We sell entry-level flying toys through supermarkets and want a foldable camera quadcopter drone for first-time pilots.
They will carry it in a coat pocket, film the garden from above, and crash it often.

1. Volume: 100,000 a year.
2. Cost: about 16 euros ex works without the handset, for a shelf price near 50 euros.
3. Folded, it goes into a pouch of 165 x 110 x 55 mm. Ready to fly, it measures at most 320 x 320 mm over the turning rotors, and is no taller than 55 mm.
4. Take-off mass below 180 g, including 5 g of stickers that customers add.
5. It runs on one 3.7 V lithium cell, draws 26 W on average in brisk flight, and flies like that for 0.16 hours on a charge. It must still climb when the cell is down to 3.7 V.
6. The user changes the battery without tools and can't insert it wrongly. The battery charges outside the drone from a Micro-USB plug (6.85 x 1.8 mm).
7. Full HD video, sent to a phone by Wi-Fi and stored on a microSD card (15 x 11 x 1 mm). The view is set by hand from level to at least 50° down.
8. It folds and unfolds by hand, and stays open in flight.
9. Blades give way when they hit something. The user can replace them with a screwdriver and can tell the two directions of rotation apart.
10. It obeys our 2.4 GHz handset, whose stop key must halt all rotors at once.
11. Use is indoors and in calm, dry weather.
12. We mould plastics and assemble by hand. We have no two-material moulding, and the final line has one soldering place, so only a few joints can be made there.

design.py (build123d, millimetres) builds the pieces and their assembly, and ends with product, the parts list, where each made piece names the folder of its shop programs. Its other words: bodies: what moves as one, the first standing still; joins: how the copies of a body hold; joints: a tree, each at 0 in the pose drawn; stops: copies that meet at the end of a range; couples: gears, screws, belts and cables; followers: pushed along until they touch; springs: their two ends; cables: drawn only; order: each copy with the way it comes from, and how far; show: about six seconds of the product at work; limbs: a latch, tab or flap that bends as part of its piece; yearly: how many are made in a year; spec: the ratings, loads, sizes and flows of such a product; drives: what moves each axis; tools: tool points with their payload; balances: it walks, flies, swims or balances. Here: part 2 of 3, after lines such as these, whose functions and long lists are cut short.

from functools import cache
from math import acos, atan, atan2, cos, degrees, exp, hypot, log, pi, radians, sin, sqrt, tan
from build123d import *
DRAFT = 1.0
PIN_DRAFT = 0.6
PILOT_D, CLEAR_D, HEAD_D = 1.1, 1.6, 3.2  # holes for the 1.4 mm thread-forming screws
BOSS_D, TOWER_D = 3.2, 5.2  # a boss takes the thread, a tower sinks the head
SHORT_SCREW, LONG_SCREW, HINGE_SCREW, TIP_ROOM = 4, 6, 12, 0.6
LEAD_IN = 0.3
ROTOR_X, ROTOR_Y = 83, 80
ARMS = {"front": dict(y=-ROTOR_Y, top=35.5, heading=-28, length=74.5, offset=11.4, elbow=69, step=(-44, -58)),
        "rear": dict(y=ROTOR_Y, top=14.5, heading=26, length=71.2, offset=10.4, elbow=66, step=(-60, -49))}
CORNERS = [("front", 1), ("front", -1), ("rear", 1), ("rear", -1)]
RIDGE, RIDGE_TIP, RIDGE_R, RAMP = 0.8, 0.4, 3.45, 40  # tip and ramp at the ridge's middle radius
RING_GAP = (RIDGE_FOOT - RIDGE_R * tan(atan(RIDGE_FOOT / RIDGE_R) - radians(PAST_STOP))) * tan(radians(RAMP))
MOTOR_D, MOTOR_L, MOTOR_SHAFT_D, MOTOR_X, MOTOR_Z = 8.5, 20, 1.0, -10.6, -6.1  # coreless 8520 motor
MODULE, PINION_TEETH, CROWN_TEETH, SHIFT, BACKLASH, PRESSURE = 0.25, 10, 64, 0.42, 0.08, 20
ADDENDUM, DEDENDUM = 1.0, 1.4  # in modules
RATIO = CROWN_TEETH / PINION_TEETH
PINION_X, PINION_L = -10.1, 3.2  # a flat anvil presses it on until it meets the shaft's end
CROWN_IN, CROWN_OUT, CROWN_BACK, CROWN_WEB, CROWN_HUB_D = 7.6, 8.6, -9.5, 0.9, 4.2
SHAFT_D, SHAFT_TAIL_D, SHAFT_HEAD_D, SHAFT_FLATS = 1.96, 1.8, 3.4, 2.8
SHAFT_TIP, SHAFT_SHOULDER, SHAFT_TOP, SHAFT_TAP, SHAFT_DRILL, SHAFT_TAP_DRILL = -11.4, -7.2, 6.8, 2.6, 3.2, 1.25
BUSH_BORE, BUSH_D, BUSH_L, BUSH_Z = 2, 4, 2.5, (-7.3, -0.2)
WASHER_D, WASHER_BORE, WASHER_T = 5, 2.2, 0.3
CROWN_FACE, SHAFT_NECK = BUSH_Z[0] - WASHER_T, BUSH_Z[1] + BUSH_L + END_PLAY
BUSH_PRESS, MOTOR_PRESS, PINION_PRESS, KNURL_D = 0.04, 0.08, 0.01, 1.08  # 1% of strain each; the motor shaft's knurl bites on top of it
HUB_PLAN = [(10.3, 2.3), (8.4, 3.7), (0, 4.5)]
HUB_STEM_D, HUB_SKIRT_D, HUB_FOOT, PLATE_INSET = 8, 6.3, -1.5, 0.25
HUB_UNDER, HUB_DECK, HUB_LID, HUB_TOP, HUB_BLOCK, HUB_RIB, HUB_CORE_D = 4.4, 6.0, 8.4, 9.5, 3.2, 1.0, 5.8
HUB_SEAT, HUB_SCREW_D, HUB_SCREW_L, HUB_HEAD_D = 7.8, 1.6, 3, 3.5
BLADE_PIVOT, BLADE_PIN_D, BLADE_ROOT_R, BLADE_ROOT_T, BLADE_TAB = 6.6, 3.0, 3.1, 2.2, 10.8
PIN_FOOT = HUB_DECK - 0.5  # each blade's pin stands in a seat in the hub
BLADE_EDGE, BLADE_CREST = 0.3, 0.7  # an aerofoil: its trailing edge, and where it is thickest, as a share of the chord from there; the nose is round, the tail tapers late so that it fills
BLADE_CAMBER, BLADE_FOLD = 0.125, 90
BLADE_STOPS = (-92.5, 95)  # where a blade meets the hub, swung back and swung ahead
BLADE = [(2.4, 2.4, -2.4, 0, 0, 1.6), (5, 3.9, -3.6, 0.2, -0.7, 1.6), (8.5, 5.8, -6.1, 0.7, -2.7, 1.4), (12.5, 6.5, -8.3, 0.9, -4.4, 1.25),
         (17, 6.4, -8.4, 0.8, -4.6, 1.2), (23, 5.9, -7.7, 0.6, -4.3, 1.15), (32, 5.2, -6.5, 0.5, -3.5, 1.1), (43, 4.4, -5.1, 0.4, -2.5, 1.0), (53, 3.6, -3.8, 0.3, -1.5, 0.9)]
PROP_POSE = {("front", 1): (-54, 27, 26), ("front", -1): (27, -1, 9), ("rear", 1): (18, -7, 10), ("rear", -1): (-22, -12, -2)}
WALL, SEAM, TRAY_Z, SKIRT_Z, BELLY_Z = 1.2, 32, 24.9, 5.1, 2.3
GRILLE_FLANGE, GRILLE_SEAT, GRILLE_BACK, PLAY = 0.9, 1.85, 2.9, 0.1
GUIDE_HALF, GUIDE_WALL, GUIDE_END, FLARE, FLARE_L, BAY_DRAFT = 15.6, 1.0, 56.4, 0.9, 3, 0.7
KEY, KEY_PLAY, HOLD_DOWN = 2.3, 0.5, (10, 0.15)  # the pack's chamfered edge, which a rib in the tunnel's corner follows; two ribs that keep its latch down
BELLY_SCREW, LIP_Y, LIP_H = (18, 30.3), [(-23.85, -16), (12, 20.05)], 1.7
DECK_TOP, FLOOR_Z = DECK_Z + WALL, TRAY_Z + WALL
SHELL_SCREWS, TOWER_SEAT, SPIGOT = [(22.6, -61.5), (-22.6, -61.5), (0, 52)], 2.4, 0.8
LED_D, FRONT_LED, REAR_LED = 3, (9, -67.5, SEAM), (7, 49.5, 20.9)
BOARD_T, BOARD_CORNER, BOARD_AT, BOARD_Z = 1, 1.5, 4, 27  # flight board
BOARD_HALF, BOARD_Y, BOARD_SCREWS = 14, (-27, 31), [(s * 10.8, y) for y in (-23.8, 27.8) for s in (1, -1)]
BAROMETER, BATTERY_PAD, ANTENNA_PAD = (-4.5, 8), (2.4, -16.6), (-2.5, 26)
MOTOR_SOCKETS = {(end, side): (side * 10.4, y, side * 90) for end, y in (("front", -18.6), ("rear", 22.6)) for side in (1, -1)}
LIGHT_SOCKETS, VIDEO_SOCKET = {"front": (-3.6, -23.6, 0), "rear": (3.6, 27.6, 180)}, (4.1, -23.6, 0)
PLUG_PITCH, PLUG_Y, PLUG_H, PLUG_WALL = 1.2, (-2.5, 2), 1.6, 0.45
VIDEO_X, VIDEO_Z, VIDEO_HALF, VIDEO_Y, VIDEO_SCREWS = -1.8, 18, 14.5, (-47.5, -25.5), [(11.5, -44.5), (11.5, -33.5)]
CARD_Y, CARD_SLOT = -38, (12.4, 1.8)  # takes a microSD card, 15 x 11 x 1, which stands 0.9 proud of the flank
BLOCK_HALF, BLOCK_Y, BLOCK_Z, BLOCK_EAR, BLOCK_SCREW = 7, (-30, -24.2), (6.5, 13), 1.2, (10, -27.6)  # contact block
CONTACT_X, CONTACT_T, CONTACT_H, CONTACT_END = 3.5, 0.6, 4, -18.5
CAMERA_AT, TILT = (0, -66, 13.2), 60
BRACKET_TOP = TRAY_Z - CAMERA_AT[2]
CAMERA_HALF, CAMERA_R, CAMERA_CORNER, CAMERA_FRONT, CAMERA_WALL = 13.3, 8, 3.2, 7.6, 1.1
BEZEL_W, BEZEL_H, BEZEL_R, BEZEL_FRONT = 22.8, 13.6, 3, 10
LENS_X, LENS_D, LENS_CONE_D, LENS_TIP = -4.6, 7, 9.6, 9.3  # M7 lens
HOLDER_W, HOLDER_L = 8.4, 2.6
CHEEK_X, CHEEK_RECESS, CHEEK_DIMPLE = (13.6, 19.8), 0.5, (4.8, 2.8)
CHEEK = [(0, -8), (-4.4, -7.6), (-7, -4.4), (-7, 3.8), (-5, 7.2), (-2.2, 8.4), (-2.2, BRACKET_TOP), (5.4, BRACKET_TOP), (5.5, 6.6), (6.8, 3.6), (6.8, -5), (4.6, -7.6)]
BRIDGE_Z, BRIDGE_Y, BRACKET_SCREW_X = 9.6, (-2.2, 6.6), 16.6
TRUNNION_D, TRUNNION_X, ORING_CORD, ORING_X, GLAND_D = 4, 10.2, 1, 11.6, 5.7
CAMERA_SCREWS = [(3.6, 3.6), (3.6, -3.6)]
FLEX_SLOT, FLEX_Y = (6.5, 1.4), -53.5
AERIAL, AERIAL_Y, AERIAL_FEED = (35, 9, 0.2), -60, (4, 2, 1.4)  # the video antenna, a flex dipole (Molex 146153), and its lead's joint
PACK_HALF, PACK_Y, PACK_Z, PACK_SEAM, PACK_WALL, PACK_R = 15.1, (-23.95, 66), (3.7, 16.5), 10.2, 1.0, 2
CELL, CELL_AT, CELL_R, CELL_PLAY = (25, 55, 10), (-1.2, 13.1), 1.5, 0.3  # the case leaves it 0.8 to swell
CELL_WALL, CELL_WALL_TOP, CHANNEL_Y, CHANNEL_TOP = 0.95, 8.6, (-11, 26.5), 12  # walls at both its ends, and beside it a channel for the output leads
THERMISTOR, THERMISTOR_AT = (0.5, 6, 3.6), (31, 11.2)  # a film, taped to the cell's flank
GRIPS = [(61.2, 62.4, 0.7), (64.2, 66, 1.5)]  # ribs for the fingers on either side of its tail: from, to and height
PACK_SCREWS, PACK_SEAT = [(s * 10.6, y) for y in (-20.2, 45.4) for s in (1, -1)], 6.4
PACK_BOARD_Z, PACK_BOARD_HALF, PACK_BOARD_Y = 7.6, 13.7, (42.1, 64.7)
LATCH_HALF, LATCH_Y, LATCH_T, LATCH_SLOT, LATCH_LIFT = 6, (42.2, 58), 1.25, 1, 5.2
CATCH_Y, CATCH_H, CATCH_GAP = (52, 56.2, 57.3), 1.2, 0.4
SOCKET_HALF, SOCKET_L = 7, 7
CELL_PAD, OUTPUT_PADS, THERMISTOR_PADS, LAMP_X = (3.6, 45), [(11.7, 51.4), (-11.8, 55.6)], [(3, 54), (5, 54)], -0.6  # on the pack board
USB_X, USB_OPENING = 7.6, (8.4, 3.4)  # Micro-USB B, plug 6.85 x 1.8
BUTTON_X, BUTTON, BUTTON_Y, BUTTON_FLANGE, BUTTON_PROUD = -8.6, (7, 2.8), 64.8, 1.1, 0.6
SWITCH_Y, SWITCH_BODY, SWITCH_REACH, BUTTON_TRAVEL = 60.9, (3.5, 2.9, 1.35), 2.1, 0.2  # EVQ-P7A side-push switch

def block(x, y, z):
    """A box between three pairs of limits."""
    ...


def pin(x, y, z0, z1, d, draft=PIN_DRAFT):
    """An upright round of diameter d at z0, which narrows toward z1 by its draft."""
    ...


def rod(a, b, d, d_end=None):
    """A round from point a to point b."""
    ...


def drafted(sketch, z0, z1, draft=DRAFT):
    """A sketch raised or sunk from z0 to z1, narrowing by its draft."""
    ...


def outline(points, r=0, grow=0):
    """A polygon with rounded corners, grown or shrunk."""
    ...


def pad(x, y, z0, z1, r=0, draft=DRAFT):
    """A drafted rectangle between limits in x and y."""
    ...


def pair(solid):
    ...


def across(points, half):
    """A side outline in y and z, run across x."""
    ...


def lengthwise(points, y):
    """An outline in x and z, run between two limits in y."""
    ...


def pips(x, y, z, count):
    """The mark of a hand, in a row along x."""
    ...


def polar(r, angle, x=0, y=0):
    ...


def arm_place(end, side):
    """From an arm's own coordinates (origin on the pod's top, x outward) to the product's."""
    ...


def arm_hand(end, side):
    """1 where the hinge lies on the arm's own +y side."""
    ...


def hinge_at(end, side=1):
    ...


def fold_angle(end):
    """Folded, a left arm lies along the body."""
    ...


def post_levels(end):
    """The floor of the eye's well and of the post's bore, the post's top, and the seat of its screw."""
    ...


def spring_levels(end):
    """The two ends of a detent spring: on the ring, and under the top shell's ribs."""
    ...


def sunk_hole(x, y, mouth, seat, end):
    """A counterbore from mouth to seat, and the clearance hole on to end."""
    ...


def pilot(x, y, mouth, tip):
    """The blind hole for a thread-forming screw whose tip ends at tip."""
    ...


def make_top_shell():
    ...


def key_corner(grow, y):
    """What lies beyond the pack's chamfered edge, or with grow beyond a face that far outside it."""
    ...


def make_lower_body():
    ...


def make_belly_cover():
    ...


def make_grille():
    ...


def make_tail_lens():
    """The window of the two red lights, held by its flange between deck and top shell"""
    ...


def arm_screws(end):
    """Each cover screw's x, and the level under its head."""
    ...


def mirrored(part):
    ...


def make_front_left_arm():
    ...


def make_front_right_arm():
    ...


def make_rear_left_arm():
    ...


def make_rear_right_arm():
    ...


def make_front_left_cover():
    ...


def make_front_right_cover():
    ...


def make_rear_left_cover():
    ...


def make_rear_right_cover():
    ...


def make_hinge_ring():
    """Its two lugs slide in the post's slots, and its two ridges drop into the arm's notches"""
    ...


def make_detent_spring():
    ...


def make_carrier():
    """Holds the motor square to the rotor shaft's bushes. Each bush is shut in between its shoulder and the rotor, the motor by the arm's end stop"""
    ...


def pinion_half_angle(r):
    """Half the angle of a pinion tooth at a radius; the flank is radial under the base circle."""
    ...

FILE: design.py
@cache
def make_pinion():
    """Involute teeth, shifted so that their roots aren't undercut"""
    pitch_r = MODULE * PINION_TEETH / 2
    root, tip = pitch_r + MODULE * (SHIFT - DEDENDUM), pitch_r + MODULE * (SHIFT + ADDENDUM)
    radii = [pitch_r * cos(radians(PRESSURE)), pitch_r, (pitch_r + tip) / 2, tip]
    flank = [(r, degrees(pinion_half_angle(r))) for r in radii]
    with BuildPart() as p:
        with BuildSketch():
            with BuildLine():
                for k in range(PINION_TEETH):
                    mid, step = k * 360 / PINION_TEETH, 360 / PINION_TEETH
                    for s in (1, -1):
                        Line(polar(root, mid + s * flank[0][1]), polar(flank[0][0], mid + s * flank[0][1]))
                        Spline(*(polar(r, mid + s * a) for r, a in flank))
                    Line(polar(tip, mid - flank[-1][1]), polar(tip, mid + flank[-1][1]))
                    Line(polar(root, mid + flank[0][1]), polar(root, mid + step - flank[0][1]))
            make_face()
            Circle((MOTOR_SHAFT_D - PINION_PRESS) / 2, mode=Mode.SUBTRACT)
        extrude(amount=PINION_L)
        add(pin(0, 0, 0, LEAD_IN + 0.1, MOTOR_SHAFT_D + 2 * LEAD_IN, 45), mode=Mode.SUBTRACT)
    return p.part


def crown_tooth():
    """At each radius a rack tooth for the circle of the pinion that rolls there."""
    pitch_r = MODULE * PINION_TEETH / 2
    base, sections = pitch_r * cos(radians(PRESSURE)), []
    for radius in (CROWN_IN + 0.03, MODULE * CROWN_TEETH / 2, CROWN_OUT - 0.03):
        roll = max(radius / RATIO, base / cos(radians(10)))
        half = lambda depth: pi * radius / CROWN_TEETH - roll * pinion_half_angle(roll) - BACKLASH / 2 + (depth - roll) * tan(acos(base / roll))
        tip, root = pitch_r + MODULE * (SHIFT - ADDENDUM), pitch_r + MODULE * (SHIFT + DEDENDUM + 0.1)
        sections.append(Wire.make_polygon([(radius, s * half(d), MOTOR_Z - d) for s, d in ((-1, root), (1, root), (1, tip), (-1, tip))]))
    return Solid.make_loft(sections, ruled=True)


@cache
def make_crown_gear():
    """A face gear whose teeth look up at the pinion"""
    rim, web, bore = MOTOR_Z - MODULE * (PINION_TEETH / 2 + SHIFT + DEDENDUM), CROWN_BACK + CROWN_WEB, (SHAFT_TAIL_D - 0.05) / 2
    with BuildPart() as p:
        with BuildSketch(Plane.XZ):
            Polygon((bore, SHAFT_TIP), (CROWN_HUB_D / 2 - 0.1, SHAFT_TIP), (CROWN_HUB_D / 2, CROWN_BACK), (CROWN_OUT, CROWN_BACK), (CROWN_OUT, rim), (CROWN_IN, rim),
                    (CROWN_IN - 0.1, web), (CROWN_HUB_D / 2, web), (CROWN_HUB_D / 2 - 0.1, CROWN_FACE), (bore + LEAD_IN, CROWN_FACE), (bore, CROWN_FACE - LEAD_IN), align=None)
        revolve(axis=Axis.Z)
        with PolarLocations(0, CROWN_TEETH, start_angle=180 / CROWN_TEETH):
            add(crown_tooth())
    return p.part


@cache
def make_rotor_shaft():
    """The head's flats drive the hub; the tail is knurled for the crown gear, and thinner so that it passes the bushes"""
    tail, head = SHAFT_TAIL_D / 2, SHAFT_HEAD_D / 2
    with BuildPart() as p:
        with BuildSketch(Plane.XZ):
            Polygon((0, SHAFT_TIP), (tail - 0.3, SHAFT_TIP), (tail, SHAFT_TIP + 0.3), (tail, SHAFT_SHOULDER), (SHAFT_D / 2, SHAFT_SHOULDER), (SHAFT_D / 2, SHAFT_NECK),
                    (head, SHAFT_NECK), (head, SHAFT_TOP - 0.3), (head - 0.3, SHAFT_TOP), (0, SHAFT_TOP), align=None)
        revolve(axis=Axis.Z)
        Box(SHAFT_FLATS, 2 * SHAFT_HEAD_D, 40, mode=Mode.INTERSECT)
        with Locations((0, 0, SHAFT_TOP)):
            Hole(HUB_SCREW_D / 2, SHAFT_TAP)
            Hole(SHAFT_TAP_DRILL / 2, SHAFT_DRILL)
    return p.part


# Propellers


def hub_plan(inset=0.0):
    return outline([*HUB_PLAN, *((-x, y) for x, y in HUB_PLAN[-2::-1]), *((-x, -y) for x, y in HUB_PLAN), *((x, -y) for x, y in HUB_PLAN[-2::-1])], 2 - inset, -inset)


@cache
def make_hub():
    with BuildPart() as p:
        with BuildSketch(Plane.XY.offset(HUB_UNDER)):
            add(hub_plan())
        extrude(amount=HUB_DECK - HUB_UNDER)
        chamfer(p.edges().group_by(Axis.Z)[0], 0.4)
        add(pin(0, 0, HUB_DECK, HUB_LID, HUB_CORE_D))
        add(pair(pad((HUB_BLOCK - HUB_RIB, HUB_BLOCK), (-4, 4), HUB_DECK, HUB_LID, 0.4)))
        add(pin(0, 0, HUB_UNDER, HUB_FOOT, HUB_STEM_D + 0.1))
        add(pin(0, 0, HUB_FOOT, SHAFT_NECK + 0.3, HUB_SKIRT_D), mode=Mode.SUBTRACT)
        with BuildSketch() as socket:
            Circle(SHAFT_HEAD_D / 2 + 0.09)
            Rectangle(SHAFT_FLATS + 0.16, 2 * SHAFT_HEAD_D, mode=Mode.INTERSECT)
        add(drafted(socket.sketch, SHAFT_NECK, SHAFT_TOP, PIN_DRAFT), mode=Mode.SUBTRACT)
        add(pin(0, 0, SHAFT_NECK + 0.2, SHAFT_NECK + 0.9, SHAFT_HEAD_D + 1, 45), mode=Mode.SUBTRACT)
        with Locations((0, 0, HUB_LID)):
            CounterBoreHole(HUB_SCREW_D / 2 + 0.1, HUB_HEAD_D / 2, HUB_LID - HUB_SEAT, HUB_LID - SHAFT_TOP + 0.1)
        add([*pair(pin(BLADE_PIVOT, 0, HUB_UNDER - 1, HUB_DECK + 1, CLEAR_D, 0)), *pair(pin(BLADE_PIVOT, 0, PIN_FOOT, HUB_DECK + 0.1, BLADE_PIN_D + 0.1, 0))], mode=Mode.SUBTRACT)
    return p.part


@cache
def make_hub_plate():
    with BuildPart() as p:
        with BuildSketch(Plane.XY.offset(HUB_LID)):
            add(hub_plan(PLATE_INSET))
            Circle(HUB_HEAD_D / 2, mode=Mode.SUBTRACT)
        extrude(amount=HUB_TOP - HUB_LID)
        fillet(p.faces().sort_by(Axis.Z)[-1].outer_wire().edges(), 0.5)
        add(pair(pin(BLADE_PIVOT, 0, HUB_LID, PIN_FOOT, BLADE_PIN_D)))
        add(pair(pin(BLADE_PIVOT, 0, PIN_FOOT, HUB_UNDER + SHORT_SCREW + 0.5, PILOT_D, 0)), mode=Mode.SUBTRACT)
    return p.part


def blade_rows(count=14):
    """The blade's sections at even steps."""
    rows = []
    for k in range(count):
        x = BLADE[0][0] + (BLADE[-1][0] - BLADE[0][0]) * k / (count - 1)
        a, b = next((a, b) for a, b in zip(BLADE, BLADE[1:]) if x <= b[0] + 1e-6)
        rows.append([u + (v - u) * (x - a[0]) / (b[0] - a[0]) for u, v in zip(a, b)])
    return rows


def blade_line(row, lift, past=0.0):
    """Points along a blade section's camber line from the trailing edge to the nose, lifted by a share of its thickness."""
    x, lead, trail, lead_z, trail_z, t = row
    points = []
    for u in (-past, 0.07, 0.2, 0.45, BLADE_CREST, 0.87, 0.965, 1 + past):
        camber = BLADE_CAMBER * (lead_z - trail_z) * 4 * u * (1 - u)
        thick = t - (t - BLADE_EDGE) * (1 - u / BLADE_CREST) ** 6 if u < BLADE_CREST else t * sqrt(max(1 - ((u - BLADE_CREST) / (1 - BLADE_CREST)) ** 2, 0))
        points.append(Vector(x, trail + (lead - trail) * u, trail_z + (lead_z - trail_z) * u + camber + lift * thick))
    return points


@cache
def blade_body(marks):
    """Turns anticlockwise from above."""
    sections = []
    for row in blade_rows():
        upper, lower = blade_line(row, 0.5), blade_line(row, -0.5)
        skin = upper + lower[-2::-1]
        sections.append(Wire([Edge.make_spline(skin, parameters=list(range(len(skin)))), Edge.make_line(lower[0], upper[0])]))
    with BuildPart() as p:
        with BuildSketch(Plane.XY.offset(-BLADE_ROOT_T / 2)):
            with BuildLine():
                ThreePointArc((0, BLADE_ROOT_R), (-BLADE_ROOT_R, 0), (0, -BLADE_ROOT_R))
                Line((0, -BLADE_ROOT_R), (BLADE_TAB - 2.2, -2.6))
                ThreePointArc((BLADE_TAB - 2.2, -2.6), (BLADE_TAB, -0.6), (BLADE_TAB - 2.2, 1.4))
                Line((BLADE_TAB - 2.2, 1.4), (0, BLADE_ROOT_R))
            make_face()
            with Locations((0.35 - BLADE_ROOT_R, 0)):  # a flat that sinks the gate
                Rectangle(1, BLADE_ROOT_R * 2, align=(Align.MAX, Align.CENTER), mode=Mode.SUBTRACT)
        extrude(amount=BLADE_ROOT_T)
        fillet([e for e in p.edges().group_by(Axis.Z)[-1] if e.center().X > BLADE_ROOT_R], 0.6)
        add([Solid.make_loft(sections), *pips(BLADE_TAB - 3.5, -0.5, BLADE_ROOT_T / 2, marks)])
        Hole(BLADE_PIN_D / 2 + 0.1)
    return p.part


def make_blade_a():
    return mirrored(blade_body(1))


def make_blade_b():
    return blade_body(2)


# Camera. Its pieces have their origin on the tilt axis and are drawn along y.


def along_y(sketch, y0, y1, draft=DRAFT):
    """A sketch in x and z, drawn from y0 to y1 with its draft."""
    return drafted(sketch, -y0, -y1, draft).rotate(Axis.X, 90)


def rounded_plate(w, h, r, x=0):
    return outline([(x - w / 2, -h / 2), (x + w / 2, -h / 2), (x + w / 2, h / 2), (x - w / 2, h / 2)], r)


def cheek_recess(reach=1.0):
    with BuildPart() as p:
        with BuildSketch(Plane.YZ.offset(CHEEK_X[1] - CHEEK_RECESS)):
            RegularPolygon(5.6, 8, major_radius=False, rotation=22.5)
        extrude(amount=CHEEK_RECESS + reach)
    return p.part


def bracket_holes():
    """In the top of each cheek a screw's pilot hole and a coring pocket"""
    pocket = pad((CHEEK_X[0] + 1.3, CHEEK_X[1] - 1.4), (1.8, 4.2), BRACKET_TOP + 0.2, 7.3, 0.5)
    return [*pair(pilot(BRACKET_SCREW_X, 0, BRACKET_TOP, BRACKET_TOP + WALL - SHORT_SCREW)), *pair(pocket)]


def cheek_core(y_end=8):
    return along_y(rounded_plate(CHEEK_X[1] - CHEEK_X[0] - 2.6, 12, 1, sum(CHEEK_X) / 2 - 0.2), y_end, -5.2)


@cache
def make_camera_bracket():
    top, (x0, x1) = BRACKET_TOP, CHEEK_X
    with BuildPart() as p:
        with BuildSketch(Plane.YZ.offset(x0)) as side:
            Polygon(*CHEEK, align=None)
            fillet([v for v in side.vertices() if -7.9 < v.Y < 7.5], 3)
        extrude(amount=x1 - x0)
        add(drafted(outline([(x0, 0), (x0 + 0.16, -9), (x1 - 0.16, -9), (x1, 0), (x1 - 0.16, 9), (x0 + 0.16, 9)]), -12, 12, 0), mode=Mode.INTERSECT)
        with BuildSketch(Plane.XZ.offset(7 - 0.4)):
            with Locations(((x0 + x1) / 2 - 0.4, 0)):
                SlotOverall(*CHEEK_DIMPLE)
        extrude(amount=1, mode=Mode.SUBTRACT)
        add([cheek_recess(), cheek_core()], mode=Mode.SUBTRACT)
        add(rod((x0 + 0.5, 0, 0), (TRUNNION_X + 0.4, 0, 0), TRUNNION_D))
        add(rod((TRUNNION_X + 0.4, 0, 0), (TRUNNION_X, 0, 0), TRUNNION_D, TRUNNION_D - 0.8))
        mirror(about=Plane.YZ)
        add(across([(BRIDGE_Y[0], top), (BRIDGE_Y[0], BRIDGE_Z + 0.06), (0, BRIDGE_Z), (BRIDGE_Y[1], BRIDGE_Z + 0.08), (BRIDGE_Y[1], top)], x0 + 0.5))
        add(bracket_holes(), mode=Mode.SUBTRACT)
    return p.part


def glands(way):
    """Half of the two seats for the bracket's pins and their O-rings, and the holes in them"""
    x0, x1 = TRUNNION_X - 0.2, CAMERA_HALF - CAMERA_WALL + 0.4
    webs = pair(along_y(rounded_plate(x1 - x0, GLAND_D + 2.2, 0, (x0 + x1) / 2), 0, way * 9, -PIN_DRAFT))
    holes = [rod((x0 - 1, 0, 0), (CAMERA_HALF + 1, 0, 0), TRUNNION_D + 0.2), rod((ORING_X - 0.65, 0, 0), (ORING_X + 0.65, 0, 0), GLAND_D)]
    return webs, [h for hole in holes for h in pair(hole)]


def camera_face(wall=0.0):
    """The front half with its raised bezel, or with a wall the room in it."""
    with BuildPart() as p:
        add(along_y(rounded_plate(2 * (CAMERA_HALF - wall), 2 * (CAMERA_R - wall), CAMERA_CORNER - wall), 0, wall - CAMERA_FRONT))
        if not wall:
            fillet(p.edges().group_by(Axis.Y)[0], 0.7)
        add(along_y(rounded_plate(BEZEL_W - 2 * wall, BEZEL_H - 2 * wall, BEZEL_R - wall), 1 - CAMERA_FRONT + wall, wall * 1.3 - BEZEL_FRONT, 3))
        if not wall:
            fillet(p.edges().group_by(Axis.Y)[0], 0.9)
    return p.part


def camera_drum(wall=0.0):
    """The back half, round so that it swings under the nose, or with a wall the room in it."""
    with BuildPart() as p:
        add(along_y(rounded_plate(2 * (CAMERA_HALF - wall), 2 * (CAMERA_R - wall), CAMERA_CORNER - wall), 0, CAMERA_R + 1))
        add(rod((-20, 0, 0), (20, 0, 0), 2 * (CAMERA_R - wall) - 0.1), mode=Mode.INTERSECT)
    return p.part


def on_y(solid):
    """Turns an upright feature so that its z runs toward the front."""
    return solid.rotate(Axis.X, 90)


@cache
def make_camera_front():
    webs, holes = glands(-1)
    with BuildPart() as p:
        add(camera_face())
        add(camera_face(CAMERA_WALL), mode=Mode.SUBTRACT)
        # Gland webs, screw bosses and four stepped ribs that seat and key the lens holder
        inside = [*webs, *(on_y(pin(x, z, 0, BEZEL_FRONT, BOSS_D, -PIN_DRAFT)) for x, z in CAMERA_SCREWS)]
        for x in (LENS_X - 3.3, LENS_X + 3.3):
            inside += [on_y(pad((x - 0.55, x + 0.55), (s * z, s * CAMERA_R), end, BEZEL_FRONT, draft=-PIN_DRAFT)) for s in (1, -1) for z, end in ((2.6, HOLDER_L), (HOLDER_W / 2 + 0.08, 0))]
        add([part & camera_face(CAMERA_WALL / 2) for part in inside])
        add([*holes, *(on_y(pilot(x, z, 0, SHORT_SCREW - WALL)) for x, z in CAMERA_SCREWS)], mode=Mode.SUBTRACT)
        add([rod((LENS_X, -BEZEL_FRONT - 0.1, 0), (LENS_X, 0.7 - BEZEL_FRONT, 0), LENS_CONE_D + 0.3, LENS_D + 0.2),
             rod((LENS_X, -BEZEL_FRONT, 0), (LENS_X, -CAMERA_FRONT, 0), LENS_D + 0.2)], mode=Mode.SUBTRACT)
        add(pair(block((5.5, 9.5), (BRIDGE_Y[0] - 0.3, 0), (CAMERA_R - 0.5, BRIDGE_Z - 0.01))))  # the stops at level
    return p.part


@cache
def make_camera_back():
    webs, holes = glands(1)
    fin = (BRIDGE_Z + 0.05) / sin(radians(TILT))
    with BuildPart() as p:
        add(camera_drum())
        add(camera_drum(CAMERA_WALL), mode=Mode.SUBTRACT)
        # Gland webs, screw towers and two ribs that press the lens holder forward
        inside = [*webs, *(on_y(pin(x, z, 0, -CAMERA_R, TOWER_D - 0.2, -PIN_DRAFT)) for x, z in CAMERA_SCREWS)]
        inside += [on_y(pad((LENS_X - 0.6, LENS_X + 0.6), (s * 1.8, s * CAMERA_R), -CAMERA_R, -HOLDER_L)) for s in (1, -1)]
        add([part & camera_drum(CAMERA_WALL / 2) for part in inside])
        add([*holes, *(on_y(h) for x, z in CAMERA_SCREWS for h in sunk_hole(x, z, -CAMERA_R - 1, -WALL, 0))], mode=Mode.SUBTRACT)
        add(along_y(rounded_plate(*FLEX_SLOT, 0.5, LENS_X), 4, CAMERA_R + 1, 0), mode=Mode.SUBTRACT)
        add(block((1, 10), (CAMERA_R - 0.6, fin), (-1.4, 0)))  # the stop at full tilt
    return p.part


# Pack


def pack_half(way, wall=0.0):
    """The case below (-1) or above (1) its seam, or with a wall the room in it. One upper edge is chamfered, so that it enters one way up only."""
    half = PACK_HALF - wall
    with BuildPart() as p:
        add(pad((-half, half), (PACK_Y[0] + wall, PACK_Y[1] - wall), PACK_SEAM, PACK_Z[way > 0] - way * wall, PACK_R - wall))
        if not wall:
            fillet(p.edges().group_by(Axis.Z)[-(way > 0)], 0.6)
        if way > 0:
            add(key_corner(-wall * sqrt(2), (PACK_Y[0] - 1, PACK_Y[1] + 1)), mode=Mode.SUBTRACT)
        if not wall:
            add([pad((-half - h, half + h), (y0, y1), PACK_SEAM, PACK_Z[1] - KEY if way > 0 else PACK_Z[0] + 0.8, 0.5) for y0, y1, h in GRIPS])
    return p.part


def pack_openings():
    """For the contact blades in front; for the Micro-USB plug, the power button and the lights at the rear."""
    front, rear = (PACK_Y[0] - 1, PACK_Y[0] + PACK_WALL + 0.2), (PACK_Y[1] - PACK_WALL - 0.2, PACK_Y[1] + 1)
    holes = [(0, 2 * CONTACT_X + 3, CONTACT_H + 0.8, front), (USB_X, *USB_OPENING, rear), (BUTTON_X, BUTTON[0] + 0.4, BUTTON[1] + 0.4, rear), (LAMP_X, 1.8, 1.8, rear)]
    return [block((x - w / 2, x + w / 2), y, (PACK_SEAM - h / 2, PACK_SEAM + h / 2)) for x, w, h, y in holes]


@cache
def make_pack_case():
    floor, socket_end = PACK_Z[0] + PACK_WALL, PACK_Y[0] + PACK_WALL + SOCKET_L + 0.2
    with BuildPart() as p:
        add(pack_half(-1))
        add([pack_half(-1, PACK_WALL), *pack_openings()], mode=Mode.SUBTRACT)
        # The latch: a tongue cut free on three sides, with the release button as its catch
        with BuildSketch(Plane.XY.offset(PACK_Z[0])):
            with Locations((0, LATCH_Y[0])):
                Rectangle(2 * (LATCH_HALF + LATCH_SLOT), LATCH_Y[1] - LATCH_Y[0] + LATCH_SLOT, align=(Align.CENTER, Align.MIN))
                Rectangle(2 * LATCH_HALF, LATCH_Y[1] - LATCH_Y[0], align=(Align.CENTER, Align.MIN), mode=Mode.SUBTRACT)
        extrude(amount=PACK_WALL, mode=Mode.SUBTRACT)
        add(block((-LATCH_HALF, LATCH_HALF), (LATCH_Y[0] - 1, LATCH_Y[1]), (floor - 0.2, PACK_Z[0] + LATCH_T)))
        add(across([(CATCH_Y[0], PACK_Z[0]), (CATCH_Y[1], PACK_Z[0] - CATCH_H), (CATCH_Y[2], PACK_Z[0] - CATCH_H), (CATCH_Y[2], PACK_Z[0])], LATCH_HALF - 0.6))
        for x, y in PACK_SCREWS:
            top = PACK_BOARD_Z + BOARD_T * (y < 0)
            add(pin(x, y, top, floor - 0.2, TOWER_D - 0.2, -PIN_DRAFT))
            if y < 0:
                add(pad((x - 2.1, x + 2.1), (PACK_Y[0] + 0.5, y), floor - 0.2, top))
            add(sunk_hole(x, y, PACK_Z[0] - 1, PACK_SEAT, top), mode=Mode.SUBTRACT)
        # Walls at both ends of the cell, and the one that parts it from the output leads
        wall, side, reach = PACK_HALF - PACK_WALL, CELL_AT[0] + CELL[0] / 2 + CELL_PLAY - 0.1, CELL[1] / 2 + CELL_PLAY
        add([pad((-wall - 0.5, side + CELL_WALL), (CELL_AT[1] + s * reach, CELL_AT[1] + s * (reach + CELL_WALL)), floor - 0.2, CELL_WALL_TOP, draft=0.5) for s in (1, -1)])
        add(pad((side, side + CELL_WALL + 0.05), CHANNEL_Y, floor - 0.2, CHANNEL_TOP, draft=0.5))
        # A fence round the socket, and ledges under the board
        add(pad((-SOCKET_HALF - 1.2, SOCKET_HALF + 1.2), (PACK_Y[0] + 0.5, socket_end + 0.5), floor - 0.2, floor + 2.4))
        add(block((-SOCKET_HALF - 0.15, SOCKET_HALF + 0.15), (PACK_Y[0] + PACK_WALL + 0.1, socket_end), (floor, floor + 3)), mode=Mode.SUBTRACT)
        add(pair(pad((wall - 2.4, wall - 1.4), (PACK_Y[1] - 5, PACK_Y[1] - 0.5), floor - 0.2, PACK_BOARD_Z)))
        # Tabs that set the lid square
        y = PACK_SCREWS[0][1]
        add(pair(pad((wall - 1.3, wall + 0.5), (y - 0.6, y + 0.6), floor - 0.2, PACK_SEAM)))
        add(pair(pad((wall - 1.1, wall - 0.1), (y - 0.5, y + 0.5), PACK_SEAM, PACK_SEAM + 1.2)))
    return p.part


@cache
def make_pack_lid():
    foot = PACK_BOARD_Z + BOARD_T
    with BuildPart() as p:
        add(pack_half(1))
        add([pack_half(1, PACK_WALL), *pack_openings()], mode=Mode.SUBTRACT)
        add([pin(x, y, foot, PACK_Z[1] - 0.5, BOSS_D, -PIN_DRAFT) for x, y in PACK_SCREWS])
        add([pilot(x, y, foot, PACK_SEAT + LONG_SCREW) for x, y in PACK_SCREWS], mode=Mode.SUBTRACT)
        with BuildSketch(Plane.XY.offset(PACK_Z[1])):  # vents over the charger
            with Locations((0, GUIDE_END - 3)):
                with GridLocations(3, 0, 5, 1):
                    SlotOverall(9, 1.2, rotation=90)
        extrude(amount=-PACK_WALL, mode=Mode.SUBTRACT)
    return p.part

@cache
def make_power_button():
    """A cap shut in between the case's wall and the switch, which its nose pushes. Its origin is the middle of its flange's outer face."""
    with BuildPart() as p:
        add(block((-BUTTON[0] / 2 - 1, BUTTON[0] / 2 + 1), (-BUTTON_FLANGE, 0), (-BUTTON[1] / 2, BUTTON[1] / 2 + 1)))
        with BuildSketch(Plane.XZ):
            RectangleRounded(*BUTTON, 0.8)
        extrude(amount=BUTTON_Y - PACK_Y[1] - BUTTON_PROUD)
        add(block((-1.2, 1.2), (SWITCH_Y + SWITCH_REACH - BUTTON_Y, 0), (-BUTTON[1] / 2, 0)))
    return p.part


def bare_board(half, y, holes):
    with BuildPart() as p:
        with BuildSketch():
            with Locations((0, sum(y) / 2)):
                RectangleRounded(2 * half, y[1] - y[0], BOARD_CORNER)
            with Locations(*holes):
                Circle(CLEAR_D / 2, mode=Mode.SUBTRACT)
        extrude(amount=BOARD_T)
    return p.part


def make_flight_board():
    return bare_board(BOARD_HALF, BOARD_Y, BOARD_SCREWS)


def make_pack_board():
    return bare_board(PACK_BOARD_HALF, PACK_BOARD_Y, PACK_SCREWS[2:])


# Bought parts


def make_screw(length, d=1.4, head_d=2.7, head_h=1.15, point=1.1):
    """A pan head screw with a cross recess."""
    with BuildPart() as p:
        with BuildSketch(Plane.XZ):
            Polygon((0, -length), (max(d / 2 - point / 2, 0.15), -length), (d / 2, point - length), (d / 2, 0), (head_d / 2, 0), (head_d / 2, head_h / 2),
                    (head_d / 3, head_h), (0, head_h), align=None)
        revolve(axis=Axis.Z)
        with BuildSketch(Plane.XY.offset(head_h)):
            Rectangle(d, 0.35)
            Rectangle(0.35, d)
        extrude(amount=-0.6, mode=Mode.SUBTRACT)
    return p.part


def make_sleeve(bore, d, length):
    with BuildPart() as p:
        with BuildSketch():
            Circle(d / 2)
            Circle(bore / 2, mode=Mode.SUBTRACT)
        extrude(amount=length)
    return p.part


def make_motor():
    """The can with its magnet and brush cap; the shaft points along +z from z = 0."""
    with BuildPart() as p:
        add(pin(0, 0, 0, -MOTOR_L, MOTOR_D, 0))
        chamfer(p.edges().filter_by(GeomType.CIRCLE), 0.3)
        add([pin(0, 0, -1.5, 4 - MOTOR_L, MOTOR_D - 1, 0), pin(0, 0, 0, 2 - MOTOR_L, MOTOR_SHAFT_D + 0.04, 0)], mode=Mode.SUBTRACT)
    return p.part


def make_motor_rotor():
    """The winding on its shaft, whose end has a straight knurl for the pinion."""
    with BuildPart() as p:
        add([pin(0, 0, 2.1 - MOTOR_L, PINION_X + PINION_L - MOTOR_X, MOTOR_SHAFT_D, 0), pin(0, 0, -1.6, 4.1 - MOTOR_L, MOTOR_D - 1.4, 0)])
        chamfer(p.edges().group_by(Axis.Z)[-1], 0.15)
        with BuildSketch(Plane.XY.offset(PINION_X - MOTOR_X + LEAD_IN)):
            for angle in (0, 45):
                RegularPolygon(KNURL_D / 2, 4, rotation=angle)
        extrude(amount=PINION_L - 1)
    return p.part


def make_o_ring():
    with BuildPart() as p:
        Torus((TRUNNION_D + ORING_CORD) / 2, ORING_CORD / 2)
    return p.part


def make_lens_module():
    with BuildPart() as p:
        Box(HOLDER_W, 2 * HOLDER_L, HOLDER_W)
        add(rod((0, -HOLDER_L, 0), (0, -LENS_TIP, 0), LENS_D))
        add(rod((0, 0.6 - LENS_TIP, 0), (0, -LENS_TIP, 0), LENS_D - 1.4), mode=Mode.SUBTRACT)
    return p.part


def make_lens_glass():
    with BuildPart() as p:
        with BuildSketch():
            with BuildLine():
                Polyline((0, -0.4 - LENS_TIP), (0, 0.6 - LENS_TIP), (LENS_D / 2 - 0.7, 0.6 - LENS_TIP), (LENS_D / 2 - 0.7, 0.2 - LENS_TIP))
                TangentArc((0, -0.4 - LENS_TIP), (LENS_D / 2 - 0.7, 0.2 - LENS_TIP), tangent=(1, 0))
            make_face()
        revolve(axis=Axis.Y)
    return p.part


def make_video_board():
    """With its push-push card socket, processor, flex connector and plug."""
    with BuildPart() as p:
        add(bare_board(VIDEO_HALF, VIDEO_Y, VIDEO_SCREWS))
        add([block((-VIDEO_HALF, -0.5), (CARD_Y - 6.6, CARD_Y + 6.6), (BOARD_T, BOARD_T + 1.9)), block((1, 8), (CARD_Y - 3.5, CARD_Y + 3.5), (BOARD_T, BOARD_T + 0.9)),
             block((LENS_X - VIDEO_X - 3.5, LENS_X - VIDEO_X + 3.5), (VIDEO_Y[0] + 0.2, VIDEO_Y[0] + 2.4), (BOARD_T, BOARD_T + 2)), block((1, 7), (VIDEO_Y[1] - 5, VIDEO_Y[1] - 2), (BOARD_T, BOARD_T + 3))])
        add(block((-VIDEO_HALF, -2), (CARD_Y - 5.6, CARD_Y + 5.6), (BOARD_T + 0.3, BOARD_T + 1.5)), mode=Mode.SUBTRACT)
    return p.part


def make_video_antenna():
    with BuildPart() as p:
        for size in (AERIAL, AERIAL_FEED):
            Box(*size, align=(Align.CENTER, Align.CENTER, Align.MIN))
    return p.part


def make_led():
    with BuildPart() as p:
        add([pin(0, 0, 0, 1, LED_D + 0.8, 0), pin(0, 0, 1, 5.2, LED_D, 0)])
        fillet(p.edges().group_by(Axis.Z)[-1], LED_D / 2 - 0.1)
        add([block((s * 1, s * 1.5), (-0.25, 0.25), (-4, 0)) for s in (1, -1)])
    return p.part


def make_foam():
    with BuildPart() as p:
        add(block((-3, 3), (-3, 3), (0, 4)))
        add(block((-1.6, 1.6), (-1.6, 1.6), (0, 1.2)), mode=Mode.SUBTRACT)
    return p.part


@cache
def make_plug(poles):
    """A flat plug with a detent barb on either side; its leads leave along -y"""
    half = (poles + 1.5) * PLUG_PITCH / 2 - PLUG_WALL
    with BuildPart() as p:
        add(block((-half, half), (PLUG_Y[0], PLUG_Y[1] - 2 * PLUG_WALL), (0.25, PLUG_H)))
        add(pair(lengthwise([(half, 0.35), (half + 0.3, 0.9), (half, 0.9)], (-0.6, 0.6))))
    return p.part


@cache
def make_socket(poles):
    """It stands on its origin, and is open upward and toward the leads"""
    half = (poles + 1.5) * PLUG_PITCH / 2
    with BuildPart() as p:
        add(block((-half, half), PLUG_Y, (0, PLUG_H - 0.15)))
        add([make_plug(poles), block((-half, half), (-0.65, 0.65), (0.3, 0.9))], mode=Mode.SUBTRACT)
    return p.part


def contact_blades(play=0.0):
    return pair(block((CONTACT_X - CONTACT_T / 2, CONTACT_X + CONTACT_T / 2), (BLOCK_Y[1] - 1, CONTACT_END + play), (PACK_SEAM - CONTACT_H / 2 - play, PACK_SEAM + CONTACT_H / 2 + play)))


def make_contact_block():
    with BuildPart() as p:
        add([block((-BLOCK_HALF, BLOCK_HALF), BLOCK_Y, BLOCK_Z), *contact_blades()])
        add(block((-BLOCK_SCREW[0] - 2, BLOCK_SCREW[0] + 2), (BLOCK_Y[0], BLOCK_SCREW[1] + 1.8), (BLOCK_Z[1] - BLOCK_EAR, BLOCK_Z[1])))
        add(pair(pin(*BLOCK_SCREW, *BLOCK_Z, CLEAR_D, 0)), mode=Mode.SUBTRACT)
    return p.part


def make_pack_socket():
    front = PACK_Y[0] + PACK_WALL + 0.15
    with BuildPart() as p:
        add(block((-SOCKET_HALF, SOCKET_HALF), (front, front + SOCKET_L), (PACK_Z[0] + PACK_WALL, PACK_Z[1] - PACK_WALL - PLAY)))
        add(contact_blades(0.4), mode=Mode.SUBTRACT)
    return p.part


def make_cell():
    with BuildPart() as p:
        Box(*CELL, align=(Align.CENTER, Align.CENTER, Align.MIN))
        fillet(p.edges().filter_by(Axis.Y), CELL_R)
    return p.part


def make_thermistor():
    with BuildPart() as p:
        Box(*THERMISTOR, align=(Align.MIN, Align.CENTER, Align.CENTER))
    return p.part


def make_switch():
    """A side-push tact switch, standing on its origin."""
    with BuildPart() as p:
        Box(*SWITCH_BODY, align=(Align.CENTER, Align.CENTER, Align.MIN))
        add([block((-1.25, 1.25), (-BUTTON_TRAVEL, 0.8), (0.2, 1.15)), block((-0.9, 0.9), (0, 2), (0.2, 1.15))], mode=Mode.SUBTRACT)
    return p.part


def make_switch_plunger():
    with BuildPart() as p:
        add([block((-1.2, 1.2), (0, 0.8), (0.25, 1.1)), block((-0.85, 0.85), (0, SWITCH_REACH), (0.25, 1.1))])
    return p.part


# Places


def spin(end, side):
    """1 for a rotor that turns anticlockwise from above (blades B), -1 for clockwise (blades A)."""
    return -arm_hand(end, side)


def hub_place(end, side):
    return Location((side * ROTOR_X, ARMS[end]["y"], ARMS[end]["top"]), (0, 0, PROP_POSE[end, side][0]))


def blade_place(end, side, k):
    return hub_place(end, side) * Rot(0, 0, 180 * k) * Location((BLADE_PIVOT, 0, (HUB_DECK + HUB_LID) / 2), (0, 0, PROP_POSE[end, side][1 + k]))


def motor_place(end, side, x=MOTOR_X):
    return arm_place(end, side) * Location((x, 0, MOTOR_Z), (0, 90, 0))


def on_hinge(end, side, z):
    return hinge_at(end, side).X, hinge_at(end, side).Y, z


def on_board(x, y, turn=0):
    """A place on the flight board's top."""
    return Location((x, BOARD_AT + y, BOARD_Z + BOARD_T), (0, 0, turn))


def from_below(x, y, z):
    return Location((x, y, z), (180, 0, 0))


if __name__ == "__main__":
    short_screw, long_screw, hub_screw = make_screw(SHORT_SCREW), make_screw(LONG_SCREW), make_screw(HUB_SCREW_L, HUB_SCREW_D, 3.2, 1.3, 0.2)
    bush, washer = make_sleeve(BUSH_BORE, BUSH_D, BUSH_L), make_sleeve(WASHER_BORE, WASHER_D, WASHER_T)
    motor, motor_rotor, led, o_ring, blade_a, hinge_screw = make_motor(), make_motor_rotor(), make_led(), make_o_ring(), make_blade_a(), make_screw(HINGE_SCREW)
    camera, switch_at = Location(CAMERA_AT), Location((BUTTON_X, SWITCH_Y, PACK_BOARD_Z + BOARD_T))
    assembly = Compound(children=[
        Location() * make_lower_body(),  # Lower body-1
        Location() * make_top_shell(),  # Top shell-1
        Location() * make_belly_cover(),  # Belly cover-1
        Location() * make_grille(),  # Nose grille-1
        Location() * make_tail_lens(),  # Tail lens-1
        arm_place("front", 1) * make_front_left_arm(),  # Front left arm-1
        arm_place("front", -1) * make_front_right_arm(),  # Front right arm-1
        arm_place("rear", 1) * make_rear_left_arm(),  # Rear left arm-1
        arm_place("rear", -1) * make_rear_right_arm(),  # Rear right arm-1
        arm_place("front", 1) * make_front_left_cover(),  # Front left arm cover-1
        arm_place("front", -1) * make_front_right_cover(),  # Front right arm cover-1
        arm_place("rear", 1) * make_rear_left_cover(),  # Rear left arm cover-1
        arm_place("rear", -1) * make_rear_right_cover(),  # Rear right arm cover-1
        *[arm_place(*c) * from_below(x, 0, z) * short_screw for c in CORNERS for x, z in arm_screws(c[0])],  # Arm screw
        *[Pos(on_hinge(*c, post_levels(c[0])[0] + RING_GAP)) * make_hinge_ring() for c in CORNERS],  # Hinge detent ring
        *[Pos(on_hinge(*c, spring_levels(c[0])[0])) * make_detent_spring() for c in CORNERS],  # Detent spring
        *[arm_place(*c) * make_carrier() for c in CORNERS],  # Motor carrier
        *[motor_place(*c) * motor for c in CORNERS if spin(*c) < 0],  # Motor
        *[motor_place(*c) * motor_rotor for c in CORNERS if spin(*c) < 0],  # Motor rotor
        *[motor_place(*c) * motor for c in CORNERS if spin(*c) > 0],  # Motor B
        *[motor_place(*c) * motor_rotor for c in CORNERS if spin(*c) > 0],  # Motor rotor B
        *[motor_place(*c, PINION_X) * make_pinion() for c in CORNERS],  # Pinion
        *[arm_place(*c) * make_crown_gear() for c in CORNERS],  # Crown gear
        *[arm_place(*c) * Pos(0, 0, z) * bush for c in CORNERS for z in BUSH_Z],  # Bush
        *[arm_place(*c) * Pos(0, 0, CROWN_FACE) * washer for c in CORNERS],  # Thrust washer
        *[hub_place(*c) * make_rotor_shaft() for c in CORNERS],  # Rotor shaft
        *[hub_place(*c) * make_hub() for c in CORNERS],  # Propeller hub
        *[hub_place(*c) * make_hub_plate() for c in CORNERS],  # Hub plate
        *[hub_place(*c) * Pos(0, 0, HUB_SEAT) * hub_screw for c in CORNERS],  # Hub screw, thread lock
        *[blade_place(*c, k) * blade_a for c in CORNERS if spin(*c) < 0 for k in (0, 1)],  # Propeller blade A
        *[blade_place(*c, k) * make_blade_b() for c in CORNERS if spin(*c) > 0 for k in (0, 1)],  # Propeller blade B
        *[hub_place(*c) * from_below(s * BLADE_PIVOT, 0, HUB_UNDER) * short_screw for c in CORNERS for s in (1, -1)],  # Blade screw
        camera * make_camera_bracket(),  # Camera bracket-1
        camera * make_camera_front(),  # Camera front-1
        camera * make_camera_back(),  # Camera back-1
        camera * Pos(LENS_X, 0, 0) * make_lens_module(),  # Camera module-1
        camera * Pos(LENS_X, 0, 0) * make_lens_glass(),  # Camera lens-1
        *[camera * Location((s * ORING_X, 0, 0), (0, 90, 0)) * o_ring for s in (1, -1)],  # Friction O-ring
        *[camera * Location((x, WALL, z), (-90, 0, 0)) * short_screw for x, z in CAMERA_SCREWS],  # Camera screw
        *[Pos(s * BRACKET_SCREW_X, CAMERA_AT[1], FLOOR_Z) * short_screw for s in (1, -1)],  # Bracket screw
        Pos(0, BOARD_AT, BOARD_Z) * make_flight_board(),  # Flight board-1
        *[on_board(x, y) * short_screw for x, y in BOARD_SCREWS],  # Board screw
        *[on_board(*MOTOR_SOCKETS[c]) * make_socket(2) for c in CORNERS],  # Motor socket
        *[on_board(*MOTOR_SOCKETS[c]) * make_plug(2) for c in CORNERS],  # Motor plug
        *[on_board(*at) * make_socket(4) for at in LIGHT_SOCKETS.values()],  # Light socket
        *[on_board(*at) * make_plug(4) for at in LIGHT_SOCKETS.values()],  # Light plug
        on_board(*VIDEO_SOCKET) * make_socket(3),  # Video socket-1
        on_board(*VIDEO_SOCKET) * make_plug(3),  # Video plug-1
        on_board(*BAROMETER) * make_foam(),  # Barometer foam-1
        Pos(VIDEO_X, 0, VIDEO_Z) * make_video_board(),  # Video module-1
        Pos(0, AERIAL_Y, FLOOR_Z) * make_video_antenna(),  # Video antenna-1
        *[Pos(VIDEO_X + x, y, VIDEO_Z + BOARD_T) * short_screw for x, y in VIDEO_SCREWS],  # Video screw
        *[Location((s * FRONT_LED[0], *FRONT_LED[1:]), (90, 0, 0)) * led for s in (1, -1)],  # Blue LED
        *[Location((s * REAR_LED[0], *REAR_LED[1:]), (-90, 0, 0)) * led for s in (1, -1)],  # Red LED
        Location() * make_contact_block(),  # Contact block-1
        *[Pos(s * BLOCK_SCREW[0], BLOCK_SCREW[1], BLOCK_Z[1]) * short_screw for s in (1, -1)],  # Block screw
        *[from_below(s * x, y, SKIRT_Z - WALL) * short_screw for x, y in (BLOCK_SCREW, BELLY_SCREW) for s in (1, -1)],  # Belly screw
        *[from_below(*on_hinge(*c, post_levels(c[0])[2])) * hinge_screw for c in CORNERS],  # Hinge screw
        *[from_below(x, y, SEAM - SPIGOT - TOWER_SEAT) * long_screw for x, y in SHELL_SCREWS],  # Shell screw
        Location() * make_pack_case(),  # Pack case-1
        Location() * make_pack_lid(),  # Pack lid-1
        Pos(*CELL_AT, PACK_Z[0] + PACK_WALL) * make_cell(),  # Battery cell-1
        Pos(CELL_AT[0] + CELL[0] / 2, *THERMISTOR_AT) * make_thermistor(),  # Cell thermistor-1
        Location() * make_pack_socket(),  # Pack socket-1
        Pos(0, 0, PACK_BOARD_Z) * make_pack_board(),  # Pack board-1
        switch_at * make_switch(),  # Power switch-1
        switch_at * make_switch_plunger(),  # Switch plunger-1
        Pos(BUTTON_X, BUTTON_Y, PACK_SEAM) * make_power_button(),  # Power button-1
        *[from_below(x, y, PACK_SEAT) * long_screw for x, y in PACK_SCREWS],  # Pack screw
    ])


def moulded(folder, material="ABS", finish="#1c1c1e plastic"):
    return {"folder": folder, "material": material, "finish": finish}


def corner_name(end, side):
    return f"{end} {'left' if side > 0 else 'right'}"


MOTOR = "coreless brushed DC motor 8520, 8.5 x 20 mm, 3.7 V, 2.8 A, 17000 rpm a volt, 63000 rpm unloaded, with knurled 1 mm shaft and suppression capacitor"
# Each motor is built for one direction, seen on its shaft. The crown gear lies under the pinion, so a clockwise rotor (hand A) takes an anticlockwise motor
MOTOR_A, MOTOR_B = f"{MOTOR}, anticlockwise, white (plus) and black leads", f"{MOTOR}, clockwise, red (plus) and blue leads"
CAMERA_MODULE = "camera module, 2 megapixel, M7 lens, with flat flex"
SWITCH = "side-push tact switch EVQ-P7A, 3.5 x 2.9 x 1.35, 2.2 N, SMD"
pieces = {
    "Top shell": moulded("top_shell", finish="#38373a plastic"),
    "Lower body": moulded("lower_body", finish="#38373a plastic"),
    "Belly cover": moulded("belly_cover", finish="#38373a plastic"),
    "Nose grille": moulded("grille", "PC", "#17171a plastic"),
    "Tail lens": moulded("tail_lens", "PC", "clear"),
    **{f"{corner_name(*c).capitalize()} arm": moulded(corner_name(*c).replace(" ", "_") + "_arm") for c in CORNERS},
    **{f"{corner_name(*c).capitalize()} arm cover": moulded(corner_name(*c).replace(" ", "_") + "_cover") for c in CORNERS},
    "Hinge detent ring": moulded("hinge_ring", "acetal (POM)", "white plastic"),
    "Detent spring": {"folder": "detent_spring", "material": "spring steel", "finish": "steel"},
    "Motor carrier": moulded("carrier", "acetal (POM)"),
    "Pinion": moulded("pinion", "PA6", "#e6dcae plastic"),
    "Crown gear": moulded("crown_gear", "acetal (POM)"),
    "Rotor shaft": {"folder": "rotor_shaft", "material": "cold-heading steel C10C", "finish": "nickel"},
    "Propeller hub": moulded("hub", "PA6"),
    "Hub plate": moulded("hub_plate", "PA6"),
    "Propeller blade A": moulded("blade_a", "PP", "#262627 plastic"),
    "Propeller blade B": moulded("blade_b", "PP", "#262627 plastic"),
    "Camera bracket": moulded("camera_bracket"),
    "Camera front": moulded("camera_front"),
    "Camera back": moulded("camera_back"),
    "Pack case": moulded("pack_case"),
    "Pack lid": moulded("pack_lid"),
    "Power button": moulded("power_button"),
    "Flight board": {"folder": "flight_board", "material": "FR4", "finish": "#17407a plastic"},
    "Pack board": {"folder": "pack_board", "material": "FR4", "finish": "#1c6b3a plastic"},
    "Motor": {"bought": MOTOR_A, "material": "steel", "finish": "nickel", "grams": 4.2},
    "Motor rotor": {"bought": MOTOR_A, "material": "copper", "finish": "copper", "grams": 0.8},
    "Motor B": {"bought": MOTOR_B, "material": "steel", "finish": "nickel", "grams": 4.2},
    "Motor rotor B": {"bought": MOTOR_B, "material": "copper", "finish": "copper", "grams": 0.8},
    "Bush": {"bought": "oil-filled sintered bronze bush 2 x 4 x 2.5", "material": "sintered bronze", "finish": "bronze", "grams": 0.16},
    "Thrust washer": {"bought": "NYLON M2"},
    "Friction O-ring": {"bought": "ORING 4x1"},
    "Camera module": {"bought": CAMERA_MODULE, "material": "PC", "finish": "black plastic", "grams": 1.3},
    "Camera lens": {"bought": CAMERA_MODULE, "material": "glass", "finish": "#2a2b3a plastic", "grams": 0.05},
    "Video module": {"bought": "Wi-Fi video module 1080p, 3.7 V 1.2 W, with push-push microSD socket", "material": "FR4", "finish": "#15181a plastic", "grams": 4.5},
    "Video antenna": {"bought": "self-adhesive 2.4 GHz flex dipole antenna, 35 x 9, with coaxial lead", "finish": "black plastic", "grams": 0.5},
    "Blue LED": {"bought": "LED 3", "finish": "#3a6cf0 plastic"},
    "Red LED": {"bought": "LED 3", "finish": "#d02820 plastic"},
    "Barometer foam": {"bought": "self-adhesive open-cell foam cap for a barometer, 6 x 6 x 4", "material": "foam", "finish": "dark grey foam", "grams": 0.01},
    **{f"{name} {half}": {"bought": f"Molex Pico-EZmate keyed {half}, 1.2 mm, {poles} poles, {amps} A", "material": "PA6", "finish": finish, "grams": 0.02 * poles}
       for name, poles, amps in (("Motor", 2, 3), ("Video", 3, 2), ("Light", 4, 2)) for half, finish in (("socket", "black plastic"), ("plug", "white plastic"))},
    "Contact block": {"bought": "keyed battery blade connector, 2 poles, 15 A, plug", "material": "PA6", "finish": "black plastic", "grams": 1.0},
    "Pack socket": {"bought": "keyed battery blade connector, 2 poles, 15 A, socket", "material": "PA6", "finish": "black plastic", "grams": 1.2},
    "Battery cell": {"bought": "lithium polymer pouch cell 102555, 3.7 V 1.2 Ah 25 C", "finish": "aluminium", "grams": 26},
    "Cell thermistor": {"bought": "NTC film thermistor 10 k, B 3435, with insulated leads", "finish": "#c88a2c plastic", "grams": 0.05},
    "Power switch": {"bought": SWITCH, "finish": "nickel", "grams": 0.08},
    "Switch plunger": {"bought": SWITCH, "finish": "black plastic", "grams": 0.01},
    "Hub screw, thread lock": {"bought": "ISO7045 M1.6x3"},  # bought with a dry locking patch; the shaft's flats carry the torque
    **{f"{name} screw": {"bought": f"TAPPING 1.4x{SHORT_SCREW}"} for name in ("Arm", "Blade", "Camera", "Bracket", "Board", "Video", "Block", "Belly")},
    **{f"{name} screw": {"bought": f"TAPPING 1.4x{LONG_SCREW}"} for name in ("Shell", "Pack")},
    "Hinge screw": {"bought": f"TAPPING 1.4x{HINGE_SCREW}"},
}

bodies, joints, stops, couples, followers, springs, drives, joins, order = {"frame": ["Lower body-1"]}, [], [], [], [], [], [], [], []
UP, DOWN, AHEAD, ASTERN = [0, 0, 1], [0, 0, -1], [0, -1, 0], [0, 1, 0]


def put(copies, way=None, travel=20):
    """A step of the assembly."""
    step = {"put": [copies] if isinstance(copies, str) else copies}
    return {**step, "from": list(way), "travel": travel} if way else step


def some(piece, first, count):
    return [f"{piece}-{k}" for k in range(first, first + count)]


def stowed(end, side):
    """The rotor's and the blades' angles with both blades laid back along the arm."""
    name, (hub, *swings) = corner_name(end, side), PROP_POSE[end, side]
    turn = (arm_place(end, side).orientation.Z + 90 - hub + 180) % 360 - 180
    return {f"{name} rotor": turn * spin(end, side), f"{name} blade 1": BLADE_FOLD - swings[0], f"{name} blade 2": -BLADE_FOLD - swings[1]}


for n, (end, side) in enumerate(CORNERS, 1):
    name, place = corner_name(end, side), arm_place(end, side)
    shell, cover, outward = f"{name.capitalize()} arm-1", f"{name.capitalize()} arm cover-1", place.x_axis.direction
    arm_screw, bushes, blade_screws = some("Arm screw", 3 * n - 2, 3), some("Bush", 2 * n - 1, 2), some("Blade screw", 2 * n - 1, 2)
    blades = some("Propeller blade " + "AB"[spin(end, side) > 0], 1 if end == "front" else 3, 2)
    can, winding = (f"{piece}{' B' if spin(end, side) > 0 else ''}-{1 if end == 'front' else 2}" for piece in ("Motor", "Motor rotor"))
    ring, spring_ends = f"Hinge detent ring-{n}", [on_hinge(end, side, z) for z in spring_levels(end)]
    bodies[f"{name} detent"] = [ring]
    # The thrust washer lies loose between bush and crown gear; it is counted with the arm
    bodies[f"{name} arm"] = [shell, cover, f"Motor carrier-{n}", can, f"Thrust washer-{n}", *bushes, *arm_screw]
    bodies[f"{name} rotor"] = [f"{piece}-{n}" for piece in ("Rotor shaft", "Crown gear", "Propeller hub", "Hub plate", "Hub screw, thread lock")] + blade_screws
    bodies[f"{name} motor"] = [winding, f"Pinion-{n}"]
    # The rear arms fold first, since the front legs come to rest behind their elbows.
    first = {**stowed("rear", side), corner_name("rear", side) + " fold": abs(fold_angle("rear"))} if end == "front" else {}
    joints += [{"name": f"{name} fold", "type": "hinge", "on": "frame", "moves": f"{name} arm", "at": hinge_at(end, side), "axis": [0, 0, arm_hand(end, side)],
                "range": [0, abs(fold_angle(end))], "after": {**stowed(end, side), **first}, "holds_by": [ring, shell], "lifted": True},
               {"name": f"{name} detent", "type": "slide", "on": "frame", "moves": f"{name} detent", "at": spring_ends[0], "axis": UP, "range": [0, RIDGE - RING_GAP]},
               {"name": f"{name} rotor", "type": "hinge", "on": f"{name} arm", "moves": f"{name} rotor", "at": place.position, "axis": [0, 0, spin(end, side)]},
               {"name": f"{name} motor", "type": "hinge", "on": f"{name} arm", "moves": f"{name} motor", "at": motor_place(end, side).position, "axis": outward * -spin(end, side)}]
    stops += [{"joint": f"{name} fold", "at": at, "between": [shell, "Lower body-1" if end == "front" else "Top shell-1"]} for at in (0, abs(fold_angle(end)))]
    followers.append({"joint": f"{name} detent", "between": [ring, shell], "toward": -1})
    springs.append({"copy": f"Detent spring-{n}", "from": [f"{name} detent", spring_ends[0]], "to": ["frame", spring_ends[1]]})
    for k, blade in enumerate(blades):
        swing, limits = PROP_POSE[end, side][1 + k], sorted(spin(end, side) * limit for limit in BLADE_STOPS)
        bodies[f"{name} blade {k + 1}"] = [blade]
        joints.append({"name": f"{name} blade {k + 1}", "type": "hinge", "on": f"{name} rotor", "moves": f"{name} blade {k + 1}", "at": blade_place(end, side, k).position,
                       "axis": UP, "range": [limit - swing for limit in limits], "holds_by": "load"})  # spinning swings it out
        stops += [{"joint": f"{name} blade {k + 1}", "at": limit - swing, "between": [blade, f"Propeller hub-{n}"]} for limit in limits]
    couples.append({"follows": f"{name} motor", "drive": f"{name} rotor", "ratio": RATIO, "between": [f"Pinion-{n}", f"Crown gear-{n}"]})
    # The motor (0.28 ohm) gives 0.9 mN m lasting (1.8 A) and 1.3 at 2.5 A, through 6.4 to 1 at 90%. Hover takes 6200 rpm and 4 mN m, at five sixths of the throttle; brisk flight takes 6900 rpm and 5 mN m.
    # Behind 0.05 ohm of supply and 0.09 of leads, plug and switch, full throttle is 7800 rpm and 1.6 times the weight on a full cell, 7000 rpm and 1.3 times at 3.7 V.
    drives.append({"joint": f"{name} rotor", "by": [can, winding], "rated": 0.0052, "peak": 0.0075, "speed": 7600 * 6})
    joins += [[b, f"Motor carrier-{n}", "press"] for b in (*bushes, can)]
    joins += [[f"Pinion-{n}", winding, "press"], [f"Crown gear-{n}", f"Rotor shaft-{n}", "press"]]
    order += [{"group": f"{name} motor", "steps": [put([can, winding]), put(f"Pinion-{n}", outward, 8)]},
              {"group": f"{name} drive", "steps": [put(f"Motor carrier-{n}"), put(bushes[0], DOWN), put(bushes[1], UP), put(f"Rotor shaft-{n}", UP), put(f"Thrust washer-{n}", DOWN),
                                                   put(f"Crown gear-{n}", DOWN), put(f"@{name} motor", -outward, 25)]},
              {"group": f"{name} arm", "steps": [put(shell), put(f"@{name} drive", DOWN, 50), put(cover, DOWN, 40), put(arm_screw, DOWN, 40)]},
              {"group": f"{name} propeller", "steps": [put(f"Propeller hub-{n}"), put(blades, UP), put(f"Hub plate-{n}", UP), put(blade_screws, DOWN)]}]

PACK = ["Pack case-1", "Pack lid-1", "Battery cell-1", "Cell thermistor-1", "Pack socket-1", "Pack board-1", "Power switch-1", *some("Pack screw", 1, 4)]
bodies |= {"camera": ["Camera front-1", "Camera back-1", "Camera module-1", "Camera lens-1", *some("Camera screw", 1, 2)], "pack": PACK, "button": ["Switch plunger-1", "Power button-1"]}
joints += [{"name": "camera tilt", "type": "hinge", "on": "frame", "moves": "camera", "at": CAMERA_AT, "axis": [1, 0, 0], "range": [0, TILT], "holds_by": ["Friction O-ring-1", "Camera back-1"]},
           {"name": "pack", "type": "slide", "on": "frame", "moves": "pack", "at": [0, 0, PACK_SEAM], "axis": ASTERN, "range": [0, 90], "comes_out": True,
            "after": {"latch": LATCH_LIFT}, "holds_by": ["Pack case-1", "Belly cover-1"]},  # the catch stands 1 deep behind the window's rear edge
           {"name": "power button", "type": "slide", "on": "pack", "moves": "button", "at": [BUTTON_X, SWITCH_Y, PACK_SEAM], "axis": AHEAD, "range": [0, BUTTON_TRAVEL],
            "holds_by": ["Power switch-1", "Switch plunger-1"]}]
